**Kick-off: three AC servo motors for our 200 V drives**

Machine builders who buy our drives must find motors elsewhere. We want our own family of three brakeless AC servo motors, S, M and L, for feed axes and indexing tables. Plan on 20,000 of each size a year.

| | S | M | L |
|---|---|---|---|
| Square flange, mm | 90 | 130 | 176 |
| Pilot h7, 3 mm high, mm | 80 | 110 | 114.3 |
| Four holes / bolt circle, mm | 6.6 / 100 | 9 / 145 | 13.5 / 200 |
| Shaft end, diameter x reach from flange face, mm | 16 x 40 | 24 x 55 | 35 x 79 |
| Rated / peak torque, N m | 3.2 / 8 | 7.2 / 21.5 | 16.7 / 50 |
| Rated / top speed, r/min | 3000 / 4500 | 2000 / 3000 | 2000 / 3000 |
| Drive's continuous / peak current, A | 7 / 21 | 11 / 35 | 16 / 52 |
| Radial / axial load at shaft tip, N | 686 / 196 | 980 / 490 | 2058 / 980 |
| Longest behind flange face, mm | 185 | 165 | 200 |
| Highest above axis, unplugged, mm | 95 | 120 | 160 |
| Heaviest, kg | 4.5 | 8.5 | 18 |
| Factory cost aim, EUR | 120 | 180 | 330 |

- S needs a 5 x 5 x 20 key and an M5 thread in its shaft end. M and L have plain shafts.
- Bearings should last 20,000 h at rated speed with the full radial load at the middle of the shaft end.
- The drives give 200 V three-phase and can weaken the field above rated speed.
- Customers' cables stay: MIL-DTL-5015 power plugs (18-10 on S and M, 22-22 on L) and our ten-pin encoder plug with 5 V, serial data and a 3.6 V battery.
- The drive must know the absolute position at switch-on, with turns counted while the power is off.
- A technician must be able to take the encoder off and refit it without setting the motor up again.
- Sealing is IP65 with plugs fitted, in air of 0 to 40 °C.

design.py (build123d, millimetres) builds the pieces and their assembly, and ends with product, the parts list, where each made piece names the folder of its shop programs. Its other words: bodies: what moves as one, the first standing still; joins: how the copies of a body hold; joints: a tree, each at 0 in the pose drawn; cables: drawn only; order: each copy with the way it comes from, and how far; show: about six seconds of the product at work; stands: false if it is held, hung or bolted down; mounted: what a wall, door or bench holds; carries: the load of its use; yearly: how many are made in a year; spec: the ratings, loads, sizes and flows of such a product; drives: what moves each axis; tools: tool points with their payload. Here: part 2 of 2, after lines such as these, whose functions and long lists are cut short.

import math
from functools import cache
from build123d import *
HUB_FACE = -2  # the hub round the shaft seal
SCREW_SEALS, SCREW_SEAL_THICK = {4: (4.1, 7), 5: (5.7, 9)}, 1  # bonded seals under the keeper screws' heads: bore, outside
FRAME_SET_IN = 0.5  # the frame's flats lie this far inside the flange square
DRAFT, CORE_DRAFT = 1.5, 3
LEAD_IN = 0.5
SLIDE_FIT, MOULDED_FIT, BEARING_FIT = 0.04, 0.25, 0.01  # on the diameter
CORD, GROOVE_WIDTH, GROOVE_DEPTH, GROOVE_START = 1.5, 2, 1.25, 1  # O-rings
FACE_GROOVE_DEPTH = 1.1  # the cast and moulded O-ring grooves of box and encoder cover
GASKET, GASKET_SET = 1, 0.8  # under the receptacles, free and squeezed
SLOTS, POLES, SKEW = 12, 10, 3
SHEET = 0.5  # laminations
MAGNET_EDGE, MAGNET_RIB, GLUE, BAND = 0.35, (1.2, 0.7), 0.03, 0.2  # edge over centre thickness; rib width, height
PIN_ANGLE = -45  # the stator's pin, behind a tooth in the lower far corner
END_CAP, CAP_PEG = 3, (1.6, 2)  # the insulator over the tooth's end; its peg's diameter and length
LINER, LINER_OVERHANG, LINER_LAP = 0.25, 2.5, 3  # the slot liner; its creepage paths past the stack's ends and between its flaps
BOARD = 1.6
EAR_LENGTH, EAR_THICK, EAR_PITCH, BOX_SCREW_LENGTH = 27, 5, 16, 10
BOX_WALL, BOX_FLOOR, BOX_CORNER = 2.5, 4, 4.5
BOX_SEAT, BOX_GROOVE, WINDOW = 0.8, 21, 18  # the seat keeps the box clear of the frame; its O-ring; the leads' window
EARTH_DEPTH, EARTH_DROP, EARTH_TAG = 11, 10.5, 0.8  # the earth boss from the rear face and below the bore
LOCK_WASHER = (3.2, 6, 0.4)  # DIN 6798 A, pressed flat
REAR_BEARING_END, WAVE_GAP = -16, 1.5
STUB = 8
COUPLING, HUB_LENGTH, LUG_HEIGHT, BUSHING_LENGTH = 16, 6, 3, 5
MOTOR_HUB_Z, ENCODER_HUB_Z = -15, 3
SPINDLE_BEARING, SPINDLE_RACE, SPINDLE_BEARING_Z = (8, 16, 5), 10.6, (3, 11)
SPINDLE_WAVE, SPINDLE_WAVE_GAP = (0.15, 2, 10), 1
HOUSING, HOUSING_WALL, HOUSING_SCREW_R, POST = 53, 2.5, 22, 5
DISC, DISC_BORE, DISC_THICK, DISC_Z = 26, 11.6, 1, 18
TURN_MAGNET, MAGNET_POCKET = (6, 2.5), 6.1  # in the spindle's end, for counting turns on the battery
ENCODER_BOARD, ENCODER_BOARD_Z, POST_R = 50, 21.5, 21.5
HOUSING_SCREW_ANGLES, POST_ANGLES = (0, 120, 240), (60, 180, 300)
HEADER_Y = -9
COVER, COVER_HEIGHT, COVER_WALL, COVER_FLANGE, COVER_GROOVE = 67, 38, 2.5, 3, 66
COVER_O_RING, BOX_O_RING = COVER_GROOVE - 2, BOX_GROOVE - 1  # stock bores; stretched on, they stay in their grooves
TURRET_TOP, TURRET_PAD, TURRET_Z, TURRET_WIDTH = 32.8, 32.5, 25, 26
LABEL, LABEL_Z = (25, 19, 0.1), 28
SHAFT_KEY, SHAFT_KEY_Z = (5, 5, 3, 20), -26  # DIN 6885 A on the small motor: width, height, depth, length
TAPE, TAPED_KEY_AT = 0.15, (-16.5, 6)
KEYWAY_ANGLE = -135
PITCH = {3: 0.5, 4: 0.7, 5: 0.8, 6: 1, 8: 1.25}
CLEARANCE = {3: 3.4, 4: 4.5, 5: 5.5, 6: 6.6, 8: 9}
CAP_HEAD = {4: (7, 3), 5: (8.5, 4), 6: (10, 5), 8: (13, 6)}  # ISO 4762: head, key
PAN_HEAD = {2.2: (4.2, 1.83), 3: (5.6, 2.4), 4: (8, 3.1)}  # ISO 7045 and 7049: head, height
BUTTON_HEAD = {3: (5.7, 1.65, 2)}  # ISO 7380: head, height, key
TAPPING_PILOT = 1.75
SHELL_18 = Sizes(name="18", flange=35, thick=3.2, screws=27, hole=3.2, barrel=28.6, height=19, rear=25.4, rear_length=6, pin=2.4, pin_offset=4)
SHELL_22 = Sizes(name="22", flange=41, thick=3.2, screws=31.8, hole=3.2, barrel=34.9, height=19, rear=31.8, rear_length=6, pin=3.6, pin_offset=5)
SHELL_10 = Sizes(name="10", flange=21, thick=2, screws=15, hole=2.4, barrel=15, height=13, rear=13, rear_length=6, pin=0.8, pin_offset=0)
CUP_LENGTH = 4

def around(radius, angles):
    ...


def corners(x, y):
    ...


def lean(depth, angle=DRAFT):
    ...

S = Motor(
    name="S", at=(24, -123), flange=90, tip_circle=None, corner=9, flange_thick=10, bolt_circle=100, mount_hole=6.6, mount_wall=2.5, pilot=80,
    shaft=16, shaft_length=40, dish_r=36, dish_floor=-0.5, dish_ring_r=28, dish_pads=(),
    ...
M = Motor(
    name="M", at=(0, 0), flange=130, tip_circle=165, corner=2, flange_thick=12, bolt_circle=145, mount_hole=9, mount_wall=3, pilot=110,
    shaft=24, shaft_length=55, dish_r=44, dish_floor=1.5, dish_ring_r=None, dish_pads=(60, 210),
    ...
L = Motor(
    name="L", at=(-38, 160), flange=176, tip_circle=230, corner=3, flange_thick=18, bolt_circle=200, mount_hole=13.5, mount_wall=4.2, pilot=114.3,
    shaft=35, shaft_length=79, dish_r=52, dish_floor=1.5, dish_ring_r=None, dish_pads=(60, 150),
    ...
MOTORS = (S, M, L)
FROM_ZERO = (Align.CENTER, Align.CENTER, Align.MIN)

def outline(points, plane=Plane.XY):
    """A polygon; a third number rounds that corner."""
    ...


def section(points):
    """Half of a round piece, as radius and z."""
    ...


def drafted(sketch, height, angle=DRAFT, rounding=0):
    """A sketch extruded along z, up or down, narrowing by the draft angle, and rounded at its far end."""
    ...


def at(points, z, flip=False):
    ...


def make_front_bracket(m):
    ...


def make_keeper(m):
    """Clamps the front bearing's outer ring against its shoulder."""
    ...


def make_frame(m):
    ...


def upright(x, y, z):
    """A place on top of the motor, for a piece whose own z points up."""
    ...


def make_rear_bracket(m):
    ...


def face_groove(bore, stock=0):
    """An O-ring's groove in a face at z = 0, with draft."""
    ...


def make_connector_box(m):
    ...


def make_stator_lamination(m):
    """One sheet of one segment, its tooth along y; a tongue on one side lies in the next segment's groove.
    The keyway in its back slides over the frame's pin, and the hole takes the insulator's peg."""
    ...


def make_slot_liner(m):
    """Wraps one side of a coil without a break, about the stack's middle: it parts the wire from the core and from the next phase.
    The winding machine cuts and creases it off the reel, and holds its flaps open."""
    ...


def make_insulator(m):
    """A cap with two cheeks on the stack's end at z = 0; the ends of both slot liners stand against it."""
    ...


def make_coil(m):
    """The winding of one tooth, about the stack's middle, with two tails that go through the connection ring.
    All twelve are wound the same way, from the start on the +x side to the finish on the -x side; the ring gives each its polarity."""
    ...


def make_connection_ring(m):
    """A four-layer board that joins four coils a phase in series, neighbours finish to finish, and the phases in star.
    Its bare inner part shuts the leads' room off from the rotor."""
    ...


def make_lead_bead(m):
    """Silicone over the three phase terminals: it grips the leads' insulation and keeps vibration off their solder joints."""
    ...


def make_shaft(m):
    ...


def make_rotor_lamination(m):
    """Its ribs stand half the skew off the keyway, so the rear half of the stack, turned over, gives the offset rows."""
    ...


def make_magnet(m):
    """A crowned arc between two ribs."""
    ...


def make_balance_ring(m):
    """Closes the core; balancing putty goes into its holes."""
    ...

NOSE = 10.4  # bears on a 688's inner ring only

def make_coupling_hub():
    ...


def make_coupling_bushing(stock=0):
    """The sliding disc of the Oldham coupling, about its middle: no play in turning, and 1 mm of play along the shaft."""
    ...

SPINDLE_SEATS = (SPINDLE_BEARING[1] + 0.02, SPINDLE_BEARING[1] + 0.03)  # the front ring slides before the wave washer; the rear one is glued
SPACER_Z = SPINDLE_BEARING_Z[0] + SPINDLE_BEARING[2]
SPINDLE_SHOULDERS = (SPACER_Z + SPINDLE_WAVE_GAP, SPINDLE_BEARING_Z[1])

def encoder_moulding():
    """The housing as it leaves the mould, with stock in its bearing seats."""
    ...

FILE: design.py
def spindle_seats():
    """The front and the rear bearing seat, each from its mouth to its shoulder, as radius and z."""
    mouths = (SPINDLE_BEARING_Z[0], SPINDLE_BEARING_Z[1] + SPINDLE_BEARING[2])
    return [[(d / 2 + 0.3, mouth), (d / 2, mouth + 0.3 * way), (d / 2, shoulder), (d / 2 - 1.5, shoulder)]
            for d, mouth, shoulder, way in zip(SPINDLE_SEATS, mouths, SPINDLE_SHOULDERS, (1, -1))]


@cache
def make_encoder_housing():
    with BuildPart() as housing:
        add(encoder_moulding())
        for seat in spindle_seats():
            revolve(section([(0, seat[0][1]), *seat, (0, seat[-1][1])]), mode=Mode.SUBTRACT)
    return housing.part


def spindle_points():
    """The spindle's outline from its front end, as radius and z."""
    r, front, nose = (STUB + BEARING_FIT / 2) / 2, ENCODER_HUB_Z - HUB_LENGTH + 0.2, SPINDLE_BEARING_Z[1] + SPINDLE_BEARING[2]
    return [(r - 0.3, front), (r, front + 0.3), (r, nose), (NOSE / 2, nose), (NOSE / 2, nose + LEAD_IN), (COUPLING / 2 + 0.5, nose + LEAD_IN), (COUPLING / 2 + 0.5, DISC_Z),
            (DISC_BORE / 2 - 0.03, DISC_Z), (DISC_BORE / 2 - 0.03, DISC_Z + DISC_THICK - 0.3), (DISC_BORE / 2 - 0.33, DISC_Z + DISC_THICK)]


@cache
def make_encoder_spindle():
    points = spindle_points()
    with BuildPart() as spindle:
        revolve(section([(0, points[0][1]), *points, (0, points[-1][1])]))
        with Locations((0, 0, points[-1][1])):
            Hole(MAGNET_POCKET / 2, TURN_MAGNET[1])
    return spindle.part


SPACER_BORE, SPACER_LENGTH = STUB + 0.1, SPINDLE_BEARING_Z[1] - SPACER_Z


@cache
def make_spindle_spacer():
    """Between the inner rings: the hub is pressed home on rings, spacer and spindle flange, and the balls bear only the wave washer."""
    with BuildPart() as spacer:
        Cylinder(NOSE / 2, SPACER_LENGTH, align=FROM_ZERO)
        Hole(SPACER_BORE / 2)
    return spacer.part


POST_CLEARANCE, HEADER_PINS, HEADER_PITCH, HEADER_HOLE = 2.4, 6, 2, 0.75
DRIVER_NOTCH = 7  # over each housing screw, so that the encoder comes off whole
LEAD_NOTCH = (9, 15.5)  # width and floor; room for the receptacle's solder cups and the lead's bend


def header_points():
    return [((k - (HEADER_PINS - 1) / 2) * HEADER_PITCH, HEADER_Y) for k in range(HEADER_PINS)]


def encoder_board_holes():
    return [(-x, y) for x, y in around(POST_R, POST_ANGLES)]


@cache
def make_encoder_board():
    """Its parts face the code disc; the header stands on its back."""
    with BuildPart() as board:
        with BuildSketch():
            Circle(ENCODER_BOARD / 2)
            for angle in HOUSING_SCREW_ANGLES:
                SlotCenterPoint(around(HOUSING_SCREW_R + DRIVER_NOTCH, [180 - angle])[0], around(HOUSING_SCREW_R, [180 - angle])[0], DRIVER_NOTCH, mode=Mode.SUBTRACT)
            with Locations((0, LEAD_NOTCH[1])):
                RectangleRounded(LEAD_NOTCH[0], ENCODER_BOARD / 2, 2, align=(Align.CENTER, Align.MIN), mode=Mode.SUBTRACT)
            with Locations(*encoder_board_holes()):
                Circle(POST_CLEARANCE / 2, mode=Mode.SUBTRACT)
            with Locations(*header_points()):
                Circle(HEADER_HOLE / 2, mode=Mode.SUBTRACT)
        extrude(amount=BOARD)
    return board.part


TURRET_HOLE, TURRET_RIB, TURRET_FLOOR = 5.8, 4.8, 1.4  # the receptacle's screws end blind in two ribs
RIM_WALL, RIM_GAP = 2.25, 40


def turret_holes():
    """The receptacle's hole and its four screw holes in the cover's turret: x, z, diameter, depth."""
    offset = SHELL_10.screws / 2
    return [(0, TURRET_Z, SHELL_10.rear + 0.4, TURRET_HOLE + TURRET_FLOOR + 0.3)] + [(x, TURRET_Z + z, TAPPING_PILOT, TURRET_HOLE) for x, z in corners(offset, offset)]


@cache
def make_encoder_cover(m):
    (width, height), offset, ceiling = m.cover_flange, SHELL_10.screws / 2, COVER_HEIGHT - COVER_WALL

    def cup(wall):
        r, depth = COVER / 2 - wall, COVER_HEIGHT - wall
        body = Solid.revolve(section([(0, 0), (r, 0), (r - lean(depth, 1), depth, 2.5 - wall / 2), (0, depth)]), 360, Axis.Z)
        return body.split(Plane((0, TURRET_TOP - wall, 0), z_dir=(0, 1, lean(1, 1))), Keep.BOTTOM)

    with BuildPart() as cover:
        with BuildSketch():
            RectangleRounded(width, height, m.cover_corner)
        extrude(amount=m.cover_rim or COVER_FLANGE, taper=DRAFT)
        if m.cover_rim:  # the small motor's black rim
            with BuildSketch(Plane.XY.offset(m.cover_rim), mode=Mode.PRIVATE) as tray:
                RectangleRounded(width - 2 * RIM_WALL, height - 2 * RIM_WALL, m.cover_corner - RIM_WALL)
                Rectangle(RIM_GAP, width)  # open where the cup comes close
            add(drafted(tray.sketch, COVER_FLANGE - m.cover_rim, 1), mode=Mode.SUBTRACT)
        add(cup(0))
        with BuildSketch(mode=Mode.PRIVATE) as turret, Locations((0, TURRET_TOP)):
            RectangleRounded(TURRET_WIDTH, TURRET_WIDTH / 2, 1, align=(Align.CENTER, Align.MAX))
        add(drafted(turret.sketch, COVER_HEIGHT, 1))
        add(cup(COVER_WALL), mode=Mode.SUBTRACT)
        with BuildSketch(Plane.XY.offset(ceiling), mode=Mode.PRIVATE) as ribs, Locations(*[(x, TURRET_PAD - TURRET_HOLE - TURRET_FLOOR) for x in (offset, -offset)]):
            Rectangle(TURRET_RIB, TURRET_HOLE, align=(Align.CENTER, Align.MIN))
        add(drafted(ribs.sketch, TURRET_Z - offset - TURRET_RIB / 2 - ceiling, 0.5))
        with Locations((0, TURRET_PAD, TURRET_Z)):  # the receptacle's seat, without draft
            Box(SHELL_10.flange + 1, 2, SHELL_10.flange + 1, align=(Align.CENTER, Align.MAX, Align.CENTER))
        for x, z, d, depth in turret_holes():
            with Locations(upright(x, TURRET_PAD, z)):
                Hole(d / 2, depth)
        add(face_groove(COVER_GROOVE), mode=Mode.SUBTRACT)
        with Locations(*m.cover_points):
            Cylinder(CLEARANCE[4] / 2, COVER_FLANGE, align=FROM_ZERO, mode=Mode.SUBTRACT)
    return cover.part


# ---------------------------------------------------------------- bought parts
@cache
def make_tube(bore, outside, length, edge=0):
    with BuildPart() as tube:
        Cylinder(outside / 2, length, align=FROM_ZERO)
        Hole(bore / 2)
        if edge:
            chamfer(tube.edges().filter_by(GeomType.CIRCLE), edge)
    return tube.part


BALLS = 9


def raceway(bearing):
    """A ball bearing's pitch radius and ball radius."""
    bore, outside, _ = bearing
    return (bore + outside) / 4, 0.15 * (outside - bore)


def ball_rows(bearing):
    """The middle of each row of balls; a bearing with room for two rows has two."""
    (_, ball_r), (_, _, width) = raceway(bearing), bearing
    return [(0, 0, width / 2 + k * 1.2 * ball_r) for k in ((-1, 1) if width > 4 * ball_r else (0,))]


@cache
def make_inner_ring(bearing):
    (pitch_r, ball_r), (bore, _, width) = raceway(bearing), bearing
    with BuildPart() as ring:
        add(make_tube(bore, 2 * pitch_r - 1.2 * ball_r, width, 0.6))
        with Locations(*ball_rows(bearing)):
            Torus(pitch_r, ball_r - 0.15, mode=Mode.SUBTRACT)
            with PolarLocations(pitch_r, BALLS, 10):
                Sphere(ball_r, rotation=(0, 90, 0))
            add(make_tube(2 * pitch_r - ball_r / 2, 2 * pitch_r + ball_r / 2, 0.8))
    return ring.part


@cache
def make_outer_ring(bearing):
    """With its two seals."""
    (pitch_r, ball_r), (_, outside, width) = raceway(bearing), bearing
    with BuildPart() as ring:
        add(make_tube(2 * pitch_r + 1.2 * ball_r, outside, width, 0.4))
        with Locations(*ball_rows(bearing)):
            Torus(pitch_r, ball_r + 0.02, mode=Mode.SUBTRACT)
        with Locations((0, 0, 0.7), (0, 0, width - 1.3)):
            add(make_tube(2 * pitch_r - 1.2 * ball_r + 0.06, outside - 2, 0.6))
    return ring.part


@cache
def make_shaft_seal(m):
    """DIN 3760 A, its lip turned outward, toward the machine's oil."""
    bore, outside, width = m.seal
    r, case = bore / 2, outside / 2 + 0.05
    with BuildPart() as seal:
        revolve(section([(case, 0), (case, width - 0.4), (case - 0.4, width), (r + 0.8, width), (r + 0.5, width / 2), (r - 0.1, 1.2), (r + 0.7, 0.4),
                         (r + 1.9, 0.4), (r + 1.9, width - 1.5), (case - 1.5, width - 1.5), (case - 1.3, 0)]))
    return seal.part


@cache
def make_snap_ring(m):
    """DIN 471."""
    root, thick = m.snap
    eye_r = root / 2 + 0.085 * root
    with BuildPart() as ring:
        with BuildSketch():
            with Locations((0, -0.02 * root)):
                Circle(0.6 * root)
            with Locations(*around(eye_r, (76, 104))):
                Circle(0.08 * root)
                Circle(0.035 * root, mode=Mode.SUBTRACT)
            Circle(root / 2, mode=Mode.SUBTRACT)
            Rectangle(0.12 * root, root, align=(Align.CENTER, Align.MIN), mode=Mode.SUBTRACT)
        extrude(amount=thick)
    return ring.part


WAVE_PRELOAD = 0.3


@cache
def make_wave_washer(seat, strip, gap):
    outer_r, swing = seat / 2 - min(0.4, seat / 100), (gap + WAVE_PRELOAD - strip) / 2
    angles = range(0, 360, 15)
    heights = [(gap - strip) / 2 + swing * math.cos(math.radians(3 * a)) for a in angles]
    rims = [Edge.make_spline([(*p, z) for p, z in zip(around(r, angles), heights)], periodic=True) for r in (0.82 * outer_r, outer_r)]
    with BuildPart() as washer:
        add(Solid.extrude(Face.make_surface_from_curves(*rims), (0, 0, strip)))
    return washer.part


@cache
def make_o_ring(bore):
    with BuildPart() as ring:
        Torus((bore + CORD) / 2, CORD / 2)
    return ring.part


GROMMET_RIM, GROMMET_WALL, GROMMET_REACH = (22, 1.2), 0.8, 8.5


@cache
def make_grommet():
    """Lines the leads' window, its rim on the box's floor."""
    r, bore_r, (rim, thick) = WINDOW / 2 + 0.05, WINDOW / 2 - GROMMET_WALL, GROMMET_RIM
    with BuildPart() as grommet:
        revolve(section([(bore_r, -GROMMET_REACH), (r - 0.4, -GROMMET_REACH), (r, 1 - GROMMET_REACH), (r, BOX_FLOOR), (rim / 2, BOX_FLOOR),
                         (rim / 2, BOX_FLOOR + thick), (bore_r, BOX_FLOOR + thick, 1)]))
    return grommet.part


@cache
def make_key(key):
    """DIN 6885 A, along z, on y = 0."""
    width, height, _, length = key
    with BuildPart() as part:
        with BuildSketch(Plane.ZX):
            SlotOverall(length, width)
        extrude(amount=height)
    return part.part


@cache
def make_key_tape():
    """Holds the small motor's key on the dish for shipping."""
    width, height, _, length = SHAFT_KEY
    x, top, skirt = width / 2, height, -width / 2 - 4
    with BuildPart() as tape:
        extrude(outline([(x + TAPE, 0), (x + TAPE, -top - TAPE), (-x - TAPE, -top - TAPE), (skirt, -TAPE), (skirt - 1, -TAPE), (skirt - 1, 0)], Plane.XZ), length / 2 + TAPE, both=True)
        extrude(outline([(x, 0), (x, -top), (-x, -top), (skirt + TAPE, 0)], Plane.XZ), length / 2, both=True, mode=Mode.SUBTRACT)
    return tape.part


@cache
def make_label():
    with BuildPart() as label:
        with BuildSketch():
            RectangleRounded(*LABEL[:2], 1)
        extrude(amount=LABEL[2])
    return label.part


def shank(d, length, point=0.12):
    return [(0, -length), (d / 2 - point * min(d, 5), -length), (d / 2, point * min(d, 5) - length), (d / 2, 0)]


@cache
def make_cap_screw(d, length):
    head, key = CAP_HEAD[d]
    with BuildPart() as screw:
        revolve(section([*shank(d, length), (head / 2, 0), (head / 2, 0.9 * d), (0.45 * head, d), (0, d)]))
        with BuildSketch(Plane.XY.offset(d)):
            RegularPolygon(key / 2, 6, major_radius=False)
        extrude(amount=-0.55 * d, mode=Mode.SUBTRACT)
    return screw.part


@cache
def make_pan_screw(d, length):
    """A machine screw, or at 2.2 a tapping screw with its point."""
    head, height = PAN_HEAD[d]
    stem = shank(d, length) if d in PITCH else [(0, -length), (0.2, -length), (d / 2, 0.8 * d - length), (d / 2, 0)]
    with BuildPart() as screw:
        revolve(section([*stem, (head / 2, 0), (head / 2, height, 0.55 * height), (0, height)]))
        with BuildSketch(Plane.XY.offset(height)):
            Rectangle(0.5 * head, 0.12 * head)
            Rectangle(0.12 * head, 0.5 * head)
        extrude(amount=-0.55 * height, mode=Mode.SUBTRACT)
    return screw.part


@cache
def make_button_screw(d, length):
    head, height, key = BUTTON_HEAD[d]
    with BuildPart() as screw:
        with BuildSketch(Plane.XZ):
            with BuildLine():
                Polyline((0.2 * head, height), (0, height), *shank(d, length), (head / 2, 0), (head / 2, 0.15 * height))
                RadiusArc((0.2 * head, height), (head / 2, 0.15 * height), 0.6 * head)
            make_face()
        revolve()
        with BuildSketch(Plane.XY.offset(height)):
            RegularPolygon(key / 2, 6, major_radius=False)
        extrude(amount=-0.65 * height, mode=Mode.SUBTRACT)
    return screw.part


@cache
def make_pin(d, length, edge):
    with BuildPart() as pin:
        Cylinder(d / 2, length, align=FROM_ZERO)
        chamfer(pin.edges().filter_by(GeomType.CIRCLE), edge)
    return pin.part


INSERT_FACE, THREAD_PITCH = 4, 25.4 / 18


@cache
def make_receptacle(shell):
    """Shell and insert; the flange bears on z = 0."""
    r, top = shell.barrel / 2, shell.thick + shell.height
    thread = [(r - 0.6 * (k % 2 == 0), top - k * THREAD_PITCH / 2) for k in range(int(shell.height * 0.6 / THREAD_PITCH) * 2 + 1)]
    with BuildPart() as receptacle:
        with BuildSketch():
            RectangleRounded(shell.flange, shell.flange, (shell.flange - shell.screws) / 2)
            with Locations(*corners(shell.screws / 2, shell.screws / 2)):
                Circle(shell.hole / 2, mode=Mode.SUBTRACT)
        extrude(amount=shell.thick)
        revolve(section([(0, -shell.rear_length), (shell.rear / 2, -shell.rear_length), (shell.rear / 2, 0.5), (r, 0.5), (r, thread[-1][1] - 0.7),
                         *thread[::-1], (r - 2, top), (r - 2, INSERT_FACE), (0, INSERT_FACE)]))
        with Locations((0, r - 2, INSERT_FACE)):  # the key that clocks the plug
            Box(1.6, 2, top - INSERT_FACE - 2, align=FROM_ZERO)
        if shell.pin_offset:
            with Locations(*corners(shell.pin_offset, shell.pin_offset)):
                Hole(shell.pin / 2)
        else:
            contacts = around(3.6, range(22, 360, 45)) + [(1.2, 0), (-1.2, 0)]
            with Locations(*at(contacts, INSERT_FACE)):
                Cylinder(shell.pin / 2, shell.height / 2, align=FROM_ZERO)
            with Locations(*at(contacts, -shell.rear_length, flip=True)):  # the solder cups
                Cylinder(shell.pin / 2 + 0.2, CUP_LENGTH, align=FROM_ZERO)
    return receptacle.part


@cache
def make_contact(shell):
    """A pin with its solder cup."""
    r, cup, tip = shell.pin / 2, -shell.rear_length, shell.height - 1
    with BuildPart() as contact:
        revolve(section([(0, cup - 1), (r + 0.1, cup - 1), (r + 0.1, cup - CUP_LENGTH), (r + 0.6, cup - CUP_LENGTH), (r + 0.6, cup), (r, cup), (r, tip, r - 0.1), (0, tip)]))
    return contact.part


@cache
def make_receptacle_gasket(shell):
    with BuildPart() as gasket:
        with BuildSketch():
            RectangleRounded(shell.flange, shell.flange, (shell.flange - shell.screws) / 2)
            Circle(shell.rear / 2 + 0.1, mode=Mode.SUBTRACT)
            with Locations(*corners(shell.screws / 2, shell.screws / 2)):
                Circle(shell.hole / 2, mode=Mode.SUBTRACT)
        extrude(amount=GASKET)
    return gasket.part


EARTH_BARREL = (5, 9)


@cache
def make_earth_terminal():
    """A DIN 46234 ring terminal for M3."""
    start, end = EARTH_BARREL
    with BuildPart() as terminal:
        with BuildSketch():
            Circle(3)
            Rectangle(3, end, align=(Align.CENTER, Align.MIN))
            Circle(1.6, mode=Mode.SUBTRACT)
        extrude(amount=EARTH_TAG)
        with BuildSketch(Plane.XZ.offset(-start)), Locations((0, 2)):
            Circle(1.9)
            Circle(1.1, mode=Mode.SUBTRACT)
        extrude(amount=start - end)
    return terminal.part


HEADER = (14, 9.5, 4.8)


@cache
def make_encoder_plug():
    """A JST PH side-entry header with its keyed plug, on the back of the board."""
    with BuildPart() as plug:
        with Locations((0, HEADER_Y - 1.5)):
            Box(*HEADER, align=(Align.CENTER, Align.MIN, Align.MIN))
        with Locations(*at(header_points(), -BOARD - 1)):
            Cylinder(HEADER_HOLE / 2 - 0.05, BOARD + 1, align=FROM_ZERO)
    return plug.part


# ---------------------------------------------------------------- where the pieces stand
def z_at(z, angle=0, flip=False):
    return Location((0, 0, z), (0, 0, angle)) * Location((0, 0, 0), (0, 180 * flip, 0))


def fixed_places(m):
    """The places of a motor's pieces that stand still, in the motor's coordinates."""
    n, shell, teeth = m.name, m.shell, [(k + 0.5) * 360 / SLOTS for k in range(SLOTS)]
    squeeze, groove = (GASKET_SET - GASKET) / 2, GROOVE_START + GROOVE_WIDTH / 2
    box, lid, plug = (upright(0, y, m.box_z) for y in (m.top, m.box_top, m.box_top + GASKET_SET))
    turret, socket = upright(0, TURRET_PAD, m.rear + TURRET_Z), upright(0, TURRET_PAD + GASKET_SET, m.rear + TURRET_Z)
    board_back, earth_z = m.rear + ENCODER_BOARD_Z + BOARD, m.rear - EARTH_DEPTH
    places = {
        f"Front bracket {n}": [z_at(0)],
        f"Frame {n}": [z_at(0)],
        f"Rear bracket {n}": [z_at(0)],
        f"Bracket screw {n}": at(m.tie_points, m.tie_seat, flip=True),
        f"Shaft seal {n}": [z_at(HUB_FACE)],
        f"Front bearing outer ring {n}": [z_at(m.bearing_z)],
        f"Rear bearing outer ring {n}": [z_at(m.rear_bearing_z)],
        f"Bearing keeper {n}": [z_at(m.bearing_end)],
        f"Keeper screw {n}": at(m.keeper_points, m.bearing_end + m.keeper_thick) if m.dish_ring_r else at(m.keeper_points, m.keeper_seat - SCREW_SEAL_THICK, flip=True),
        f"Wave washer {n}": [z_at(m.rear + REAR_BEARING_END)],
        f"Bearing O-ring {n}": [z_at(m.creep_z)],
        f"Front O-ring {n}": [z_at(m.land + groove)],
        f"Rear O-ring {n}": [z_at(m.seam - groove)],
        f"Stator lamination {n}": [z_at(m.stack_z + k * SHEET, a) for a in teeth for k in range(m.layers)],
        f"Insulator {n}": [place for a in teeth for place in (z_at(m.stack_z, a, flip=True), z_at(m.stack_end, a))],
        f"Slot liner {n}": [z_at(m.stack_middle, a, flip) for a in teeth for flip in (False, True)],
        f"Coil {n}": [z_at(m.stack_middle, a) for a in teeth],
        f"Stator pin {n}": [m.pin_place],
        f"Connection ring {n}": [z_at(m.ring_z)],
        f"Lead bead {n}": [z_at(m.ring_z + BOARD)],
        f"Connector box {n}": [box],
        "Box O-ring": [box * z_at(FACE_GROOVE_DEPTH / 2)],
        "Lead grommet": [box],
        f"Box screw {n}": [box * p for p in at(m.ear_points, EAR_THICK)],
        f"Receptacle gasket {shell.name}": [lid * z_at(squeeze)],
        f"Power receptacle {shell.name}": [plug],
        f"Power contact {shell.name}": [plug * p for p in at(corners(shell.pin_offset, shell.pin_offset), 0)],
        "Receptacle lock washer": [plug * p for p in at(corners(shell.screws / 2, shell.screws / 2), shell.thick)],
        "Receptacle screw": [plug * p for p in at(corners(shell.screws / 2, shell.screws / 2), shell.thick + LOCK_WASHER[2])],
        "Earth terminal": [Location((*m.earth, earth_z), (0, 180, 0))],
        "Earth lock washer": at([m.earth], earth_z - EARTH_TAG, flip=True),
        "Earth screw": at([m.earth], earth_z - EARTH_TAG - LOCK_WASHER[2], flip=True),
        "Encoder housing": [z_at(m.rear)],
        "Housing screw": at(around(HOUSING_SCREW_R, HOUSING_SCREW_ANGLES), m.rear + HOUSING_WALL),
        "Encoder bearing outer ring": [z_at(m.rear + z) for z in SPINDLE_BEARING_Z],
        "Encoder wave washer": [z_at(m.rear + SPACER_Z)],
        "Encoder board": [z_at(board_back, flip=True)],
        "Encoder plug": [z_at(board_back)],
        "Board screw": at(around(POST_R, POST_ANGLES), board_back),
        "Cover O-ring": [z_at(m.rear + FACE_GROOVE_DEPTH / 2)],
        "Rimmed encoder cover" if m.cover_rim else "Encoder cover": [z_at(m.rear)],
        "Cover screw": at(m.cover_points, m.rear + COVER_FLANGE),
        "Encoder receptacle gasket": [turret * z_at(squeeze)],
        "Encoder receptacle": [socket],
        "Encoder receptacle screw": [socket * p for p in at(corners(SHELL_10.screws / 2, SHELL_10.screws / 2), SHELL_10.thick)]}
    if m.keeper_seat:
        places[f"Keeper screw seal {n}"] = at(m.keeper_points, m.keeper_seat, flip=True)
    if m.rear_screw:
        places[f"Rear screw {n}"] = at(m.tie_points, m.rear)
    if m is S:
        places["Label"] = [upright(0, m.half - FRAME_SET_IN, LABEL_Z)]
        places["Key tape"] = at([TAPED_KEY_AT], HUB_FACE)
        places["Shaft key"] = [Location((*TAPED_KEY_AT, HUB_FACE), (-90, 0, 0))]
    return places


def turning_places(m):
    """The places of a motor's pieces that turn with its shaft."""
    n, middle, half = m.name, m.stack_middle, m.layers // 2
    poles = [k * 360 / POLES for k in range(POLES)]
    places = {
        f"Shaft {n}": [z_at(0)],
        f"Core key {n}": [Location((0, m.seat / 2 - m.core_key[2], middle))],
        f"Rotor lamination {n}": [z_at(m.stack_z + (k + (k >= half)) * SHEET, flip=k >= half) for k in range(m.layers)],
        f"Magnet {n}": [z_at(m.stack_z, a + SKEW / 2) for a in poles] + [z_at(middle, a - SKEW / 2) for a in poles],
        f"Balance ring {n}": [z_at(m.stack_z - m.balance_thick), z_at(m.stack_end)],
        f"Magnet band {n}": [z_at(m.stack_z - m.balance_thick)],
        f"Front bearing inner ring {n}": [z_at(m.bearing_z)],
        f"Rear bearing inner ring {n}": [z_at(m.rear_bearing_z)],
        f"Snap ring {n}": [z_at(m.bearing_z - m.snap[1])],
        "Coupling hub": [z_at(m.rear + MOTOR_HUB_Z), z_at(m.rear + ENCODER_HUB_Z, 90, flip=True)],
        "Coupling bushing": [z_at(m.rear + (MOTOR_HUB_Z + ENCODER_HUB_Z) / 2)],
        "Encoder spindle": [z_at(m.rear)],
        "Encoder bearing inner ring": [z_at(m.rear + z) for z in SPINDLE_BEARING_Z],
        "Spindle spacer": [z_at(m.rear + SPACER_Z)],
        "Turn magnet": [z_at(m.rear + DISC_Z + DISC_THICK - TURN_MAGNET[1])],
        "Code disc": [z_at(m.rear + DISC_Z)]}
    return {piece: [z_at(0, KEYWAY_ANGLE) * p for p in spots] for piece, spots in places.items()}


@cache
def places(m):
    return fixed_places(m) | turning_places(m)


def copies(piece, shape):
    """All copies of a piece, motor by motor."""
    return [m.place * p * shape for m in MOTORS for p in places(m).get(piece, ())]


def names(m, piece):
    """The names of one motor's copies of a piece; a piece of this size only goes by its short name."""
    piece = next(p for p in (f"{piece} {m.name}", f"{piece} {m.shell.name}", piece, f"Rimmed {piece.lower()}") if p in places(m))
    before = sum(len(places(other).get(piece, ())) for other in MOTORS[:MOTORS.index(m)])
    return [f"{piece}-{before + k + 1}" for k in range(len(places(m)[piece]))]


def make_magnet_band(m):
    return make_tube(m.rotor, m.rotor + 2 * BAND, m.stack + 2 * m.balance_thick)


if __name__ == "__main__":
    assembly = Compound(children=[
        *copies("Front bracket S", make_front_bracket(S)),  # Front bracket S
        *copies("Frame S", make_frame(S)),  # Frame S
        *copies("Rear bracket S", make_rear_bracket(S)),  # Rear bracket S
        *copies("Bracket screw S", make_cap_screw(S.tie, S.tie_length)),  # Bracket screw S
        *copies("Connector box S", make_connector_box(S)),  # Connector box S
        *copies("Box screw S", make_pan_screw(S.box_screw, BOX_SCREW_LENGTH)),  # Box screw S
        *copies("Shaft S", make_shaft(S)),  # Shaft S
        *copies("Shaft seal S", make_shaft_seal(S)),  # Shaft seal S
        *copies("Front bearing outer ring S", make_outer_ring(S.front_bearing)),  # Front bearing outer ring S
        *copies("Front bearing inner ring S", make_inner_ring(S.front_bearing)),  # Front bearing inner ring S
        *copies("Rear bearing outer ring S", make_outer_ring(S.rear_bearing)),  # Rear bearing outer ring S
        *copies("Rear bearing inner ring S", make_inner_ring(S.rear_bearing)),  # Rear bearing inner ring S
        *copies("Bearing keeper S", make_keeper(S)),  # Bearing keeper S
        *copies("Keeper screw S", make_button_screw(*S.keeper_screw)),  # Keeper screw S
        *copies("Snap ring S", make_snap_ring(S)),  # Snap ring S
        *copies("Wave washer S", make_wave_washer(S.rear_bearing[1], S.wave[0], WAVE_GAP)),  # Wave washer S
        *copies("Bearing O-ring S", make_o_ring(S.rear_bearing[1])),  # Bearing O-ring S
        *copies("Front O-ring S", make_o_ring(S.stator - 2 * GROOVE_DEPTH)),  # Front O-ring S
        *copies("Rear O-ring S", make_o_ring(S.rear_bore - 2 * GROOVE_DEPTH)),  # Rear O-ring S
        *copies("Stator lamination S", make_stator_lamination(S)),  # Stator lamination S
        *copies("Insulator S", make_insulator(S)),  # Insulator S
        *copies("Slot liner S", make_slot_liner(S)),  # Slot liner S
        *copies("Coil S", make_coil(S)),  # Coil S
        *copies("Stator pin S", make_pin(*S.pin, S.pin[0] / 10)),  # Stator pin S
        *copies("Connection ring S", make_connection_ring(S)),  # Connection ring S
        *copies("Lead bead S", make_lead_bead(S)),  # Lead bead S
        *copies("Core key S", make_key(S.core_key)),  # Core key S
        *copies("Rotor lamination S", make_rotor_lamination(S)),  # Rotor lamination S
        *copies("Magnet S", make_magnet(S)),  # Magnet S
        *copies("Balance ring S", make_balance_ring(S)),  # Balance ring S
        *copies("Magnet band S", make_magnet_band(S)),  # Magnet band S
        *copies("Front bracket M", make_front_bracket(M)),  # Front bracket M
        *copies("Frame M", make_frame(M)),  # Frame M
        *copies("Rear bracket M", make_rear_bracket(M)),  # Rear bracket M
        *copies("Bracket screw M", make_cap_screw(M.tie, M.tie_length)),  # Bracket screw M
        *copies("Connector box M", make_connector_box(M)),  # Connector box M
        *copies("Box screw M", make_pan_screw(M.box_screw, BOX_SCREW_LENGTH)),  # Box screw M
        *copies("Shaft M", make_shaft(M)),  # Shaft M
        *copies("Shaft seal M", make_shaft_seal(M)),  # Shaft seal M
        *copies("Front bearing outer ring M", make_outer_ring(M.front_bearing)),  # Front bearing outer ring M
        *copies("Front bearing inner ring M", make_inner_ring(M.front_bearing)),  # Front bearing inner ring M
        *copies("Rear bearing outer ring M", make_outer_ring(M.rear_bearing)),  # Rear bearing outer ring M
        *copies("Rear bearing inner ring M", make_inner_ring(M.rear_bearing)),  # Rear bearing inner ring M
        *copies("Bearing keeper M", make_keeper(M)),  # Bearing keeper M
        *copies("Keeper screw M", make_cap_screw(*M.keeper_screw)),  # Keeper screw M
        *copies("Keeper screw seal M", make_tube(*SCREW_SEALS[M.keeper_screw[0]], SCREW_SEAL_THICK)),  # Keeper screw seal M
        *copies("Snap ring M", make_snap_ring(M)),  # Snap ring M
        *copies("Wave washer M", make_wave_washer(M.rear_bearing[1], M.wave[0], WAVE_GAP)),  # Wave washer M
        *copies("Bearing O-ring M", make_o_ring(M.rear_bearing[1])),  # Bearing O-ring M
        *copies("Front O-ring M", make_o_ring(M.stator - 2 * GROOVE_DEPTH)),  # Front O-ring M
        *copies("Rear O-ring M", make_o_ring(M.rear_bore - 2 * GROOVE_DEPTH)),  # Rear O-ring M
        *copies("Stator lamination M", make_stator_lamination(M)),  # Stator lamination M
        *copies("Insulator M", make_insulator(M)),  # Insulator M
        *copies("Slot liner M", make_slot_liner(M)),  # Slot liner M
        *copies("Coil M", make_coil(M)),  # Coil M
        *copies("Stator pin M", make_pin(*M.pin, M.pin[0] / 10)),  # Stator pin M
        *copies("Connection ring M", make_connection_ring(M)),  # Connection ring M
        *copies("Lead bead M", make_lead_bead(M)),  # Lead bead M
        *copies("Core key M", make_key(M.core_key)),  # Core key M
        *copies("Rotor lamination M", make_rotor_lamination(M)),  # Rotor lamination M
        *copies("Magnet M", make_magnet(M)),  # Magnet M
        *copies("Balance ring M", make_balance_ring(M)),  # Balance ring M
        *copies("Magnet band M", make_magnet_band(M)),  # Magnet band M
        *copies("Front bracket L", make_front_bracket(L)),  # Front bracket L
        *copies("Frame L", make_frame(L)),  # Frame L
        *copies("Rear bracket L", make_rear_bracket(L)),  # Rear bracket L
        *copies("Bracket screw L", make_cap_screw(L.tie, L.tie_length)),  # Bracket screw L
        *copies("Rear screw L", make_cap_screw(L.tie, L.rear_screw)),  # Rear screw L
        *copies("Connector box L", make_connector_box(L)),  # Connector box L
        *copies("Box screw L", make_pan_screw(L.box_screw, BOX_SCREW_LENGTH)),  # Box screw L
        *copies("Shaft L", make_shaft(L)),  # Shaft L
        *copies("Shaft seal L", make_shaft_seal(L)),  # Shaft seal L
        *copies("Front bearing outer ring L", make_outer_ring(L.front_bearing)),  # Front bearing outer ring L

        *copies("Front bearing inner ring L", make_inner_ring(L.front_bearing)),  # Front bearing inner ring L
        *copies("Rear bearing outer ring L", make_outer_ring(L.rear_bearing)),  # Rear bearing outer ring L
        *copies("Rear bearing inner ring L", make_inner_ring(L.rear_bearing)),  # Rear bearing inner ring L
        *copies("Bearing keeper L", make_keeper(L)),  # Bearing keeper L
        *copies("Keeper screw L", make_cap_screw(*L.keeper_screw)),  # Keeper screw L
        *copies("Keeper screw seal L", make_tube(*SCREW_SEALS[L.keeper_screw[0]], SCREW_SEAL_THICK)),  # Keeper screw seal L
        *copies("Snap ring L", make_snap_ring(L)),  # Snap ring L
        *copies("Wave washer L", make_wave_washer(L.rear_bearing[1], L.wave[0], WAVE_GAP)),  # Wave washer L
        *copies("Bearing O-ring L", make_o_ring(L.rear_bearing[1])),  # Bearing O-ring L
        *copies("Front O-ring L", make_o_ring(L.stator - 2 * GROOVE_DEPTH)),  # Front O-ring L
        *copies("Rear O-ring L", make_o_ring(L.rear_bore - 2 * GROOVE_DEPTH)),  # Rear O-ring L
        *copies("Stator lamination L", make_stator_lamination(L)),  # Stator lamination L
        *copies("Insulator L", make_insulator(L)),  # Insulator L
        *copies("Slot liner L", make_slot_liner(L)),  # Slot liner L
        *copies("Coil L", make_coil(L)),  # Coil L
        *copies("Stator pin L", make_pin(*L.pin, L.pin[0] / 10)),  # Stator pin L
        *copies("Connection ring L", make_connection_ring(L)),  # Connection ring L
        *copies("Lead bead L", make_lead_bead(L)),  # Lead bead L
        *copies("Core key L", make_key(L.core_key)),  # Core key L
        *copies("Rotor lamination L", make_rotor_lamination(L)),  # Rotor lamination L
        *copies("Magnet L", make_magnet(L)),  # Magnet L
        *copies("Balance ring L", make_balance_ring(L)),  # Balance ring L
        *copies("Magnet band L", make_magnet_band(L)),  # Magnet band L
        *copies("Power receptacle 18", make_receptacle(SHELL_18)),  # Power receptacle 18
        *copies("Power contact 18", make_contact(SHELL_18)),  # Power contact 18
        *copies("Receptacle gasket 18", make_receptacle_gasket(SHELL_18)),  # Receptacle gasket 18
        *copies("Power receptacle 22", make_receptacle(SHELL_22)),  # Power receptacle 22
        *copies("Power contact 22", make_contact(SHELL_22)),  # Power contact 22
        *copies("Receptacle gasket 22", make_receptacle_gasket(SHELL_22)),  # Receptacle gasket 22
        *copies("Box O-ring", make_o_ring(BOX_GROOVE)),  # Box O-ring
        *copies("Lead grommet", make_grommet()),  # Lead grommet
        *copies("Receptacle lock washer", make_tube(*LOCK_WASHER)),  # Receptacle lock washer
        *copies("Receptacle screw", make_pan_screw(3, 10)),  # Receptacle screw
        *copies("Earth terminal", make_earth_terminal()),  # Earth terminal
        *copies("Earth lock washer", make_tube(*LOCK_WASHER)),  # Earth lock washer
        *copies("Earth screw", make_pan_screw(3, 6)),  # Earth screw
        *copies("Coupling hub", make_coupling_hub()),  # Coupling hub
        *copies("Coupling bushing", make_coupling_bushing()),  # Coupling bushing
        *copies("Encoder housing", make_encoder_housing()),  # Encoder housing
        *copies("Housing screw", make_pan_screw(3, 8)),  # Housing screw
        *copies("Encoder bearing outer ring", make_tube(SPINDLE_RACE + 0.06, *SPINDLE_BEARING[1:], 0.3)),  # Encoder bearing outer ring
        *copies("Encoder bearing inner ring", make_tube(STUB, SPINDLE_RACE, SPINDLE_BEARING[2], 0.2)),  # Encoder bearing inner ring
        *copies("Encoder spindle", make_encoder_spindle()),  # Encoder spindle
        *copies("Spindle spacer", make_spindle_spacer()),  # Spindle spacer
        *copies("Encoder wave washer", make_wave_washer(SPINDLE_BEARING[1], SPINDLE_WAVE[0], SPINDLE_WAVE_GAP)),  # Encoder wave washer
        *copies("Turn magnet", make_pin(*TURN_MAGNET, 0.2)),  # Turn magnet
        *copies("Code disc", make_tube(DISC_BORE, DISC, DISC_THICK, 0.15)),  # Code disc
        *copies("Encoder board", make_encoder_board()),  # Encoder board
        *copies("Encoder plug", make_encoder_plug()),  # Encoder plug
        *copies("Board screw", make_pan_screw(2.2, 6.5)),  # Board screw
        *copies("Cover O-ring", make_o_ring(COVER_GROOVE)),  # Cover O-ring
        *copies("Encoder cover", make_encoder_cover(M)),  # Encoder cover
        *copies("Rimmed encoder cover", make_encoder_cover(S)),  # Rimmed encoder cover
        *copies("Cover screw", make_pan_screw(4, 10)),  # Cover screw
        *copies("Encoder receptacle", make_receptacle(SHELL_10)),  # Encoder receptacle
        *copies("Encoder receptacle gasket", make_receptacle_gasket(SHELL_10)),  # Encoder receptacle gasket
        *copies("Encoder receptacle screw", make_pan_screw(2.2, 8)),  # Encoder receptacle screw
        *copies("Label", make_label()),  # Label
        *copies("Shaft key", make_key(SHAFT_KEY)),  # Shaft key
        *copies("Key tape", make_key_tape()),  # Key tape
    ])


# ---------------------------------------------------------------- the product
def spot(m, x, y, z):
    return [round(v, 2) for v in (m.place * Location((x, y, z))).position]


def way(x, y, z):
    """A motor's direction in the product's frame."""
    return [z, x, y]


FRONT, REAR, UP, DOWN = way(0, 0, -1), way(0, 0, 1), way(0, 1, 0), way(0, -1, 0)


def made(folder, material, finish):
    return {"folder": folder, "material": material, "finish": finish}


def bought(name, finish, material=None, **more):
    return {"bought": name, "finish": finish} | ({"material": material} if material else {}) | more


# C3 clearance leaves play after the tight fits and with the rotor warmer than the brackets.
MOTOR_GRADE = "2RS/C3 with high-temperature urea grease"
BEARING_NAMES = {(8, 16, 5): ("BEARING 688", 4), (15, 35, 11): (f"ball bearing 6202-{MOTOR_GRADE}, 15 x 35 x 11", 45),
                 (20, 47, 14): (f"ball bearing 6204-{MOTOR_GRADE}, 20 x 47 x 14", 106), (25, 52, 15): (f"ball bearing 6205-{MOTOR_GRADE}, 25 x 52 x 15", 128),
                 (30, 62, 16): (f"ball bearing 6206-{MOTOR_GRADE}, 30 x 62 x 16", 200), (40, 80, 30.2): (f"double-row angular contact ball bearing 3208-{MOTOR_GRADE}, 40 x 80 x 30.2", 580)}


def bearing_pieces(piece, bearing, suffix=""):
    name, grams = BEARING_NAMES[bearing]
    return {f"{piece} {ring} ring{suffix}": bought(name, "steel", "bearing steel 100Cr6", grams=round(grams * share, 1)) for ring, share in (("outer", 0.7), ("inner", 0.3))}


def wave_washer(bearing, wave):
    name = "wave spring washer for a {} mm bearing seat, {} thick, {} high when free, {} N as fitted".format(bearing[1], *wave)
    return bought(name, "blackened steel", "spring steel", flexible=True)


def coil_grams(m):
    turn = 2 * (m.stack + m.tooth + 2 * END_CAP) + math.pi * (m.build - m.wire)
    return round(m.turns * turn * math.pi * m.wire ** 2 / 4 * 8.96e-3, 1)


def sized_pieces(m):
    n, folder = m.name, m.name.lower()
    keeper_screw = "ISO7380" if m.dish_ring_r else "ISO4762"  # on the small motor, low heads between the coils
    pieces = {
        f"Front bracket {n}": made(f"front_bracket_{folder}", "aluminium A380", "aluminium"),
        f"Frame {n}": made(f"frame_{folder}", "aluminium 6063-T6", "black paint"),
        f"Rear bracket {n}": made(f"rear_bracket_{folder}", "aluminium A380", m.colour),
        f"Connector box {n}": made(f"connector_box_{folder}", "aluminium A380", m.colour),
        f"Shaft {n}": made(f"shaft_{folder}", "steel C45", "polished steel"),
        f"Bearing keeper {n}": made(f"bearing_keeper_{folder}", "mild steel S235", "zinc steel"),
        f"Stator lamination {n}": made(f"stator_lamination_{folder}", "electrical steel M400-50A", "steel"),
        f"Insulator {n}": made(f"insulator_{folder}", "PBT-GF30 V0", "#e8e0c8 plastic"),
        f"Connection ring {n}": made(f"connection_ring_{folder}", "FR4", "green plastic"),
        f"Rotor lamination {n}": made(f"rotor_lamination_{folder}", "electrical steel M400-50A", "steel"),
        f"Balance ring {n}": made(f"balance_ring_{folder}", "stainless steel 304", "stainless steel"),
        f"Bracket screw {n}": bought(f"ISO4762 M{m.tie}x{m.tie_length}", "zinc steel"),
        f"Keeper screw {n}": bought("{} M{}x{}".format(keeper_screw, *m.keeper_screw), "zinc steel"),
        f"Box screw {n}": bought(f"ISO7045 M{m.box_screw}x{BOX_SCREW_LENGTH}", "zinc steel"),
        f"Shaft seal {n}": bought("shaft seal DIN 3760 A {} x {} x {}".format(*m.seal), "black rubber", "rubber NBR"),
        f"Snap ring {n}": bought(f"snap ring DIN 471 {m.front_bearing[0]} x {m.snap[1]}", "blackened steel", "spring steel", flexible=True),
        f"Wave washer {n}": wave_washer(m.rear_bearing, m.wave),
        f"Stator pin {n}": bought("ISO2338 {}x{}".format(*m.pin), "stainless steel"),
        f"Lead bead {n}": bought("neutral-cure silicone adhesive, 200 C", "white rubber", "silicone"),
        f"Bearing O-ring {n}": bought(f"ORING {m.rear_bearing[1]}x{CORD}", "black rubber", "rubber NBR"),
        f"Front O-ring {n}": bought(f"ORING {m.front_o_ring}x{CORD}", "black rubber", "rubber NBR"),
        f"Rear O-ring {n}": bought(f"ORING {m.rear_o_ring}x{CORD}", "black rubber", "rubber NBR"),
        f"Slot liner {n}": bought(f"slot insulation NMN {LINER} mm, aramid paper on polyester film, class F, reel {m.stack + 2 * LINER_OVERHANG:g} wide", "#f2ead2 plastic", "PET", flexible=True),
        f"Coil {n}": bought(f"enamelled copper wire {m.wire} mm, class F, {m.turns} turns, {m.amps} A", "copper", "copper", grams=coil_grams(m)),
        f"Core key {n}": bought("parallel key DIN 6885 A {0} x {1} x {3}".format(*m.core_key), "steel", "steel C45"),
        f"Magnet {n}": bought(f"NdFeB arc magnet N38SH, nickel plated, R{m.rotor / 2:g} x {m.magnet} x {m.stack / 2:g}", "nickel", "steel"),
        f"Magnet band {n}": bought("glass-fibre banding tape with epoxy resin", "#d8cf9a plastic", "phenolic laminate")}
    if m.keeper_seat:
        pieces[f"Keeper screw seal {n}"] = bought("bonded seal washer, steel with NBR lip, {} x {} x {}".format(*SCREW_SEALS[m.keeper_screw[0]], SCREW_SEAL_THICK), "zinc steel", "steel DC01")
    if m.rear_screw:
        pieces[f"Rear screw {n}"] = bought(f"ISO4762 M{m.tie}x{m.rear_screw}", "zinc steel")
    return pieces | bearing_pieces("Front bearing", m.front_bearing, f" {n}") | bearing_pieces("Rear bearing", m.rear_bearing, f" {n}")


def shell_pieces(shell, name, grams):
    return {f"Power receptacle {shell.name}": bought(name, "#1c1e1e paint", "aluminium 6061-T6", grams=grams),
            f"Power contact {shell.name}": bought(name, "nickel", "brass C360"),
            f"Receptacle gasket {shell.name}": bought(f"flange gasket for MIL-DTL-5015 shell {shell.name}", "black rubber", "rubber NBR")}


PIECES = {name: piece for m in MOTORS for name, piece in sized_pieces(m).items()} | {
    **shell_pieces(SHELL_18, "box receptacle connector MS3102A18-10P, 4 pins, 500 V 23 A", 28),
    **shell_pieces(SHELL_22, "box receptacle connector MS3102A22-22P, 4 pins, 500 V 46 A", 40),
    **bearing_pieces("Encoder bearing", SPINDLE_BEARING),
    "Coupling hub": made("coupling_hub", "free-cutting steel 11SMnPb30", "blackened steel"),
    "Coupling bushing": made("coupling_bushing", "PPSU", "white plastic"),
    "Encoder housing": made("encoder_housing", "PPS-GF40", "#3a3632 plastic"),
    "Encoder spindle": made("encoder_spindle", "stainless steel 303", "stainless steel"),
    "Spindle spacer": made("spindle_spacer", "stainless steel 303", "stainless steel"),
    "Encoder wave washer": wave_washer(SPINDLE_BEARING, SPINDLE_WAVE),
    "Turn magnet": bought("NdFeB disc magnet N35SH, magnetised across its diameter, {} x {}".format(*TURN_MAGNET), "nickel", "steel"),
    "Encoder board": made("encoder_board", "FR4", "green plastic"),
    "Encoder cover": made("encoder_cover", "PBT-GF30 V0", "black plastic"),
    "Rimmed encoder cover": made("rimmed_encoder_cover", "PBT-GF30 V0", "black plastic"),
    "Code disc": bought("reflective glass code disc 26 mm, absolute track", "chrome", "glass"),
    "Encoder plug": bought("JST PH header S6B-PH-K with plug PHR-6, 2 A, 105 C", "white plastic", "PA6", grams=1),
    "Encoder receptacle": bought("receptacle connector CM10-R10P, 10 pins, 5 V encoder", "nickel", "zinc", grams=14),
    "Encoder receptacle gasket": bought("flange gasket for CM10 receptacle", "black rubber", "rubber NBR"),
    "Cover O-ring": bought(f"ORING {COVER_O_RING}x{CORD}", "black rubber", "rubber NBR"),
    "Box O-ring": bought(f"ORING {BOX_O_RING}x{CORD}", "black rubber", "rubber NBR"),
    "Lead grommet": bought(f"sleeve grommet for an {WINDOW} mm hole", "black rubber", "silicone"),
    "Earth terminal": bought("ring terminal DIN 46234 3-2.5", "tin", "copper"),
    "Earth lock washer": bought("serrated lock washer DIN 6798 A 3.2", "zinc steel", "spring steel"),
    "Receptacle lock washer": bought("serrated lock washer DIN 6798 A 3.2", "zinc steel", "spring steel"),
    "Receptacle screw": bought("ISO7045 M3x10", "zinc steel"),
    "Earth screw": bought("ISO7045 M3x6", "zinc steel"),
    "Housing screw": bought("ISO7045 M3x8", "zinc steel"),
    "Cover screw": bought("ISO7045 M4x10", "zinc steel"),
    "Board screw": bought("TAPPING 2.2x6.5", "zinc steel"),
    "Encoder receptacle screw": bought("TAPPING 2.2x8", "zinc steel"),
    "Label": bought("self-adhesive polyester label 25 x 19", "white plastic", "PET"),
    "Shaft key": bought("parallel key DIN 6885 A 5 x 5 x 20", "steel", "steel C45"),
    "Key tape": bought("adhesive PVC tape 20 mm", "#3d5563 plastic", "PVC")}


def one(m, piece):
    return names(m, piece)[0]


def segments(m):
    """The laminations of each stator segment."""
    sheets = names(m, "Stator lamination")
    return [sheets[k * m.layers:(k + 1) * m.layers] for k in range(SLOTS)]


# Every machine screw without a lock washer has a thread-locking patch. The bracket screws take 3 (M5), 5 (M6) and 11 N m (M8).
# The frame is heated to 150 C and shrunk onto the stator, which its pin clocks and keys at any heat. The two larger frames would outgrow
#   that light grip at 85 and 70 C, so the fit is also bonded with 180 C retaining compound, in place of 0.2 of shrink
def joins(m):
    shaft, core, magnets, rings = one(m, "Shaft"), names(m, "Rotor lamination"), names(m, "Magnet"), names(m, "Balance ring")
    insulators, stacks, hubs, spindle = names(m, "Insulator"), segments(m), names(m, "Coupling hub"), one(m, "Encoder spindle")
    frame, bracket, liners = one(m, "Frame"), one(m, "Front bracket"), names(m, "Slot liner")
    gripped = int(((m.land + LEAD_IN + m.stack_end - 2) / 2 - m.stack_z) / SHEET)  # the sheet at the middle of the frame's seat
    found = [[one(m, "Stator pin"), frame, "press"], [one(m, "Front bearing outer ring"), bracket, "press"]]
    for k, (stack, coil) in enumerate(zip(stacks, names(m, "Coil"))):
        found += [[a, b, "glue"] for a, b in zip(stack, stack[1:])]  # self-bonding varnish
        # Short laser stitches in the grooves hold the ring until the bonded shrink fit grips its whole length; each is listed on one sheet
        found += [[stack[gripped], frame, "glue"], [stack[m.layers // 2], stacks[k - 1][m.layers // 2], "weld"]]
        found += [[insulators[2 * k], stack[0], "glue"], [insulators[2 * k + 1], stack[-1], "glue"], [coil, insulators[2 * k + 1], "glue"]]
        found += [[liner, coil, "glue"] for liner in liners[2 * k:2 * k + 2]]
        found += [[coil, one(m, "Connection ring"), "solder"]]
    # The bonded core is pressed on as one block, over its key; listed on one sheet
    found += [[a, b, "glue"] for a, b in zip(core, core[1:])] + [[core[m.layers // 2], shaft, "press"]]
    beds = rings if m is S else core  # each magnet is bonded along the core between its ribs; listed at its outer end, on S at the balance ring
    found += [[magnet, beds[0 if k < POLES else -1], "glue"] for k, magnet in enumerate(magnets)]
    found += [[piece, shaft, "press"] for piece in (*rings, one(m, "Front bearing inner ring"), one(m, "Rear bearing inner ring"), hubs[0])]
    found += [[piece, spindle, "press"] for piece in (*names(m, "Encoder bearing inner ring"), hubs[1])]
    found += [[names(m, "Encoder bearing outer ring")[1], one(m, "Encoder housing"), "glue"], [one(m, "Turn magnet"), spindle, "glue"]]
    found += [[one(m, "Magnet band"), rings[0], "glue"], [one(m, "Code disc"), spindle, "glue"], [one(m, "Snap ring"), shaft, "snap"],
              [one(m, "Shaft seal"), bracket, "press"], [one(m, "Lead grommet"), one(m, "Rear bracket"), "press"],
              [one(m, "Encoder plug"), one(m, "Encoder board"), "solder"], [one(m, "Lead bead"), one(m, "Connection ring"), "glue"]]
    if m is S:
        found += [["Label-1", frame, "glue"], ["Key tape-1", bracket, "glue"], ["Shaft key-1", "Key tape-1", "glue"]]
    return found


def order(m):
    def put(pieces, source=None, travel=30):
        pieces = names(m, pieces) if isinstance(pieces, str) else pieces
        return {"put": pieces} | ({"from": source, "travel": travel} if source else {})

    def group(name, steps):
        return {"group": f"{name} {m.name}", "steps": steps}

    def whole(name):
        return [f"@{name} {m.name}"]

    def outward(angle):
        return way(*around(1, [90 + angle])[0], 0)

    def bearing(piece, k=0):
        return [names(m, f"{piece} inner ring")[k], names(m, f"{piece} outer ring")[k]]

    insulators, rings, hubs, long = names(m, "Insulator"), names(m, "Balance ring"), names(m, "Coupling hub"), m.rear + m.shaft_length + 20
    steps, stator, liners = [], [], names(m, "Slot liner")
    for k, (stack, coil) in enumerate(zip(segments(m), names(m, "Coil"))):
        steps.append(group(f"segment {k + 1}", [put(stack[:1]), *(put([sheet], REAR, 5) for sheet in stack[1:]), put([insulators[2 * k]], FRONT, m.stack),
                                                put([insulators[2 * k + 1]], REAR, m.stack), put(liners[2 * k:2 * k + 2], REAR, m.stack + 20), {"put": [coil], "in_place": "wound"}]))
        stator.append(put(whole(f"segment {k + 1}"), REAR if k else None, m.stack + 30))
    magnets = [put([magnet], outward(KEYWAY_ANGLE + k * 360 / POLES + (SKEW if k < POLES else -SKEW) / 2), 15) for k, magnet in enumerate(names(m, "Magnet"))]
    if m.keeper_seat:  # the bearing is clamped in the open bracket; a sleeve through the seal's seat backs its inner ring while the shaft is pressed in
        on_shaft = []
        in_bracket = [put(bearing("Front bearing"), REAR, 40), put("Bearing keeper", REAR), put("Keeper screw seal", FRONT), put("Keeper screw", FRONT, 50),
                      put(whole("rotor"), REAR, long), put("Snap ring", FRONT, long)]
    else:  # the bearing drops into the warmed bracket, and the keeper's screws are in the open beside the slim rotor
        on_shaft = [put("Bearing keeper", FRONT, long), put(bearing("Front bearing"), FRONT, long), put("Snap ring", FRONT, long)]
        in_bracket = [put(whole("rotor"), REAR, long), put("Keeper screw", REAR, m.rear)]
    return steps + [
        group("stator", [*stator, put("Connection ring", REAR), {"put": names(m, "Lead bead"), "in_place": "poured"}]),
        group("rotor", [put("Shaft"), put(rings[:1], REAR, m.rear), put("Core key", outward(KEYWAY_ANGLE), 15), *(put([sheet], REAR, m.rear) for sheet in names(m, "Rotor lamination")),
                        put(rings[1:], REAR, m.rear), *magnets, {"put": names(m, "Magnet band"), "in_place": "wound"}, *on_shaft,
                        put(bearing("Rear bearing"), REAR, 40), put(hubs[:1], REAR)]),
        group("front end", [put("Front bracket"), put("Front O-ring", REAR), *in_bracket]),
        group("rear end", [put("Rear bracket"), put("Earth terminal", FRONT, 40), put("Earth lock washer", FRONT, 40), put("Earth screw", FRONT, 40),
                           put("Wave washer", FRONT, 40), put("Bearing O-ring", FRONT), put("Rear O-ring", FRONT)]),
        group("box", [put("Connector box"), put("Box O-ring", DOWN)]),
        group("board", [put("Encoder board"), put("Encoder plug", REAR)]),
        group("spindle", [put("Encoder spindle"), put(bearing("Encoder bearing", 1), FRONT), put("Spindle spacer", FRONT), put("Turn magnet", REAR)]),
        # The bushing goes on in the open, and its free slot is turned to the angle of the shaft's lugs before the encoder is offered up.
        group("encoder", [put("Encoder housing"), put(whole("spindle"), REAR), put("Encoder wave washer", FRONT), put(bearing("Encoder bearing"), FRONT),
                          put(hubs[1:], FRONT), put("Coupling bushing", FRONT), put("Code disc", REAR), put(whole("board"), REAR), put("Board screw", REAR)]),
        group("cover", [put("Encoder cover"), put("Encoder receptacle gasket", UP), put("Encoder receptacle", UP), put("Encoder receptacle screw", UP), put("Cover O-ring", FRONT)]),
        group("motor", [put("Frame"), put("Stator pin", outward(PIN_ANGLE - 90), 15), put(whole("stator"), FRONT, m.rear), put(whole("front end"), FRONT, m.rear), put(whole("rear end"), REAR, 50),
                        put("Bracket screw", FRONT, m.tie_length + 10), *([put("Rear screw", REAR, 60)] if m.rear_screw else []), put("Shaft seal", FRONT, m.shaft_length + 10),
                        put(whole("box"), UP), put("Box screw", UP, 50), put("Lead grommet", UP, 50), put("Receptacle gasket", UP),
                        put(names(m, "Power receptacle") + names(m, "Power contact"), UP), put("Receptacle lock washer", UP), put("Receptacle screw", UP),
                        put(whole("encoder"), REAR), put("Housing screw", REAR, 40),
                        put(whole("cover"), REAR, 50), put("Cover screw", REAR, 50),
                        *([put("Label", UP), put("Shaft key", FRONT, 50), put("Key tape", FRONT, 50)] if m is S else [])]),
        put(whole("motor"), None if m is S else UP, 200)]


LEAD_CIRCLE, SERVICE_LOOP = 6.5, 18  # the leads from the middle of their window; the radius of the encoder lead's loop


# Supply: each motor's own drive, in a cabinet, which also holds the fuses, safe torque off, the stop circuit and the overload trip.
# Power rail: 200 to 240 V three-phase; 6.1, 9.4 and 14 A rated, 18, 31 and 46 A at peak. Pins A, B, C of the power receptacle
#   go by leads U, V, W (1, 1.5 and 2.5 mm2) to the connection ring, through four coils a phase, and meet in the star point.
# Earth: pin D goes to the earth screw in the rear bracket. The frame's ends and bore and the box's seat are bare metal; shrink fit and pin
#   earth the core, and serrated washers, which cut through its paint, the receptacle's shell.
# Each of the four leads is 40 mm longer, so that the receptacle lifts out for soldering. That length lies in the rear bracket,
#   behind the connection ring, which shuts it off from the rotor; drawn taut
# Encoder rail: 5 V, 0.1 A. With the drive off, its 3.6 V battery feeds only the turn counter, about 10 uA. A six-core lead (5 V, ground,
#   two data, battery, shield) goes from the encoder receptacle to the plug on the encoder board, in a loop that lets the cover come off first.
def cables(m):
    def cable(d, colour, *points):
        return {"d": d, "finish": f"{colour} rubber", "through": [["housings", spot(m, *p), way(*heading)] for p, heading in points]}

    pin, back, up, rearward = m.shell.pin_offset, m.ring_z + BOARD, (0, 1, 0), (0, 0, 1)
    cup, inside = m.box_top + GASKET_SET - m.shell.rear_length - CUP_LENGTH, m.rear_room_r + 1
    found = []
    for (x, y), (side, end), colour in zip(m.terminals, ((1, -1), (-1, 1), (-1, -1)), ("red", "white", "black")):
        turn = max(m.box_z + end * pin, back + 3.3 * m.lead)
        aside = side * math.sqrt(LEAD_CIRCLE ** 2 - (turn - m.box_z) ** 2)
        found.append(cable(m.lead, colour, ((x, y, back), rearward), ((aside, max(inside, y + turn - back), turn), up), ((side * pin, cup, m.box_z + end * pin), up)))
    barrel = (m.earth[0], m.earth[1] + EARTH_BARREL[1], m.rear - EARTH_DEPTH - 2)
    found.append(cable(m.lead, "green", (barrel, up), ((pin, cup, m.box_z + pin), up)))
    y, z, r = HEADER_Y - 1.5 + HEADER[1], m.rear + ENCODER_BOARD_Z + BOARD + HEADER[2] / 2, SERVICE_LOOP
    socket = (0, TURRET_PAD + GASKET_SET - SHELL_10.rear_length - CUP_LENGTH, m.rear + TURRET_Z)
    found.append(cable(2.4, "grey", ((0, y, z), up), ((-r / 2, y + r / 2, z + 1), (-1, 0, 0)), ((-r, y, z + 2), (0, -1, 0)), ((0, y - r, z + 3), (1, 0, 0)), ((r, y, z + 3), up), (socket, up)))
    return found


product = {
    "name": "AC servo motors, 90, 130 and 176 mm flange",
    "yearly": 20000,
    "pieces": PIECES,
    "bodies": {"housings": [], **{f"rotor {m.name}": [name for piece in turning_places(m) for name in names(m, piece)] for m in MOTORS}},
    "joins": [join for m in MOTORS for join in joins(m)],
    "joints": [{"name": f"shaft {m.name}", "type": "hinge", "on": "housings", "moves": f"rotor {m.name}", "at": spot(m, 0, 0, m.bearing_z), "axis": FRONT} for m in MOTORS],
    "drives": [{"joint": f"shaft {m.name}", "by": [one(m, "Coil"), one(m, "Magnet")], "rated": m.torque[0], "peak": m.torque[1], "speed": m.rpm * 6, "brake": False} for m in MOTORS],
    "tools": [{"on": one(m, "Shaft"), "at": spot(m, 0, 0, -m.shaft_length), "payload_kg": round(m.loads[0] / 9.81)} for m in MOTORS],
    "cables": [cable for m in MOTORS for cable in cables(m)],
    "order": [step for m in MOTORS for step in order(m)],
    "show": [{"move": {"shaft L": 360}, "seconds": 1.2}, {"move": {"shaft M": 540}, "seconds": 1.2}, {"move": {"shaft S": 720}, "seconds": 1.2},
             {"move": {f"shaft {m.name}": -360 for m in MOTORS}, "seconds": 2.4}],
    "carries": [{"on": [one(m, "Shaft")], "newtons": m.loads[0]} for m in MOTORS],
    "stands": False,
    "mounted": [one(m, "Front bracket") for m in MOTORS],  # each flange bolts to its own machine
    "spec": {"grams": sum(m.grams for m in MOTORS), "volts": 200, "ip": 65,
             "mates": [[one(m, "Front bracket"), f"PCD {m.bolt_circle}"] for m in MOTORS],
             "loads": [{"on": one(m, "Shaft"), "newtons": m.loads[1], "way": REAR, "at": spot(m, 0, 0, -m.shaft_length)} for m in MOTORS]}}
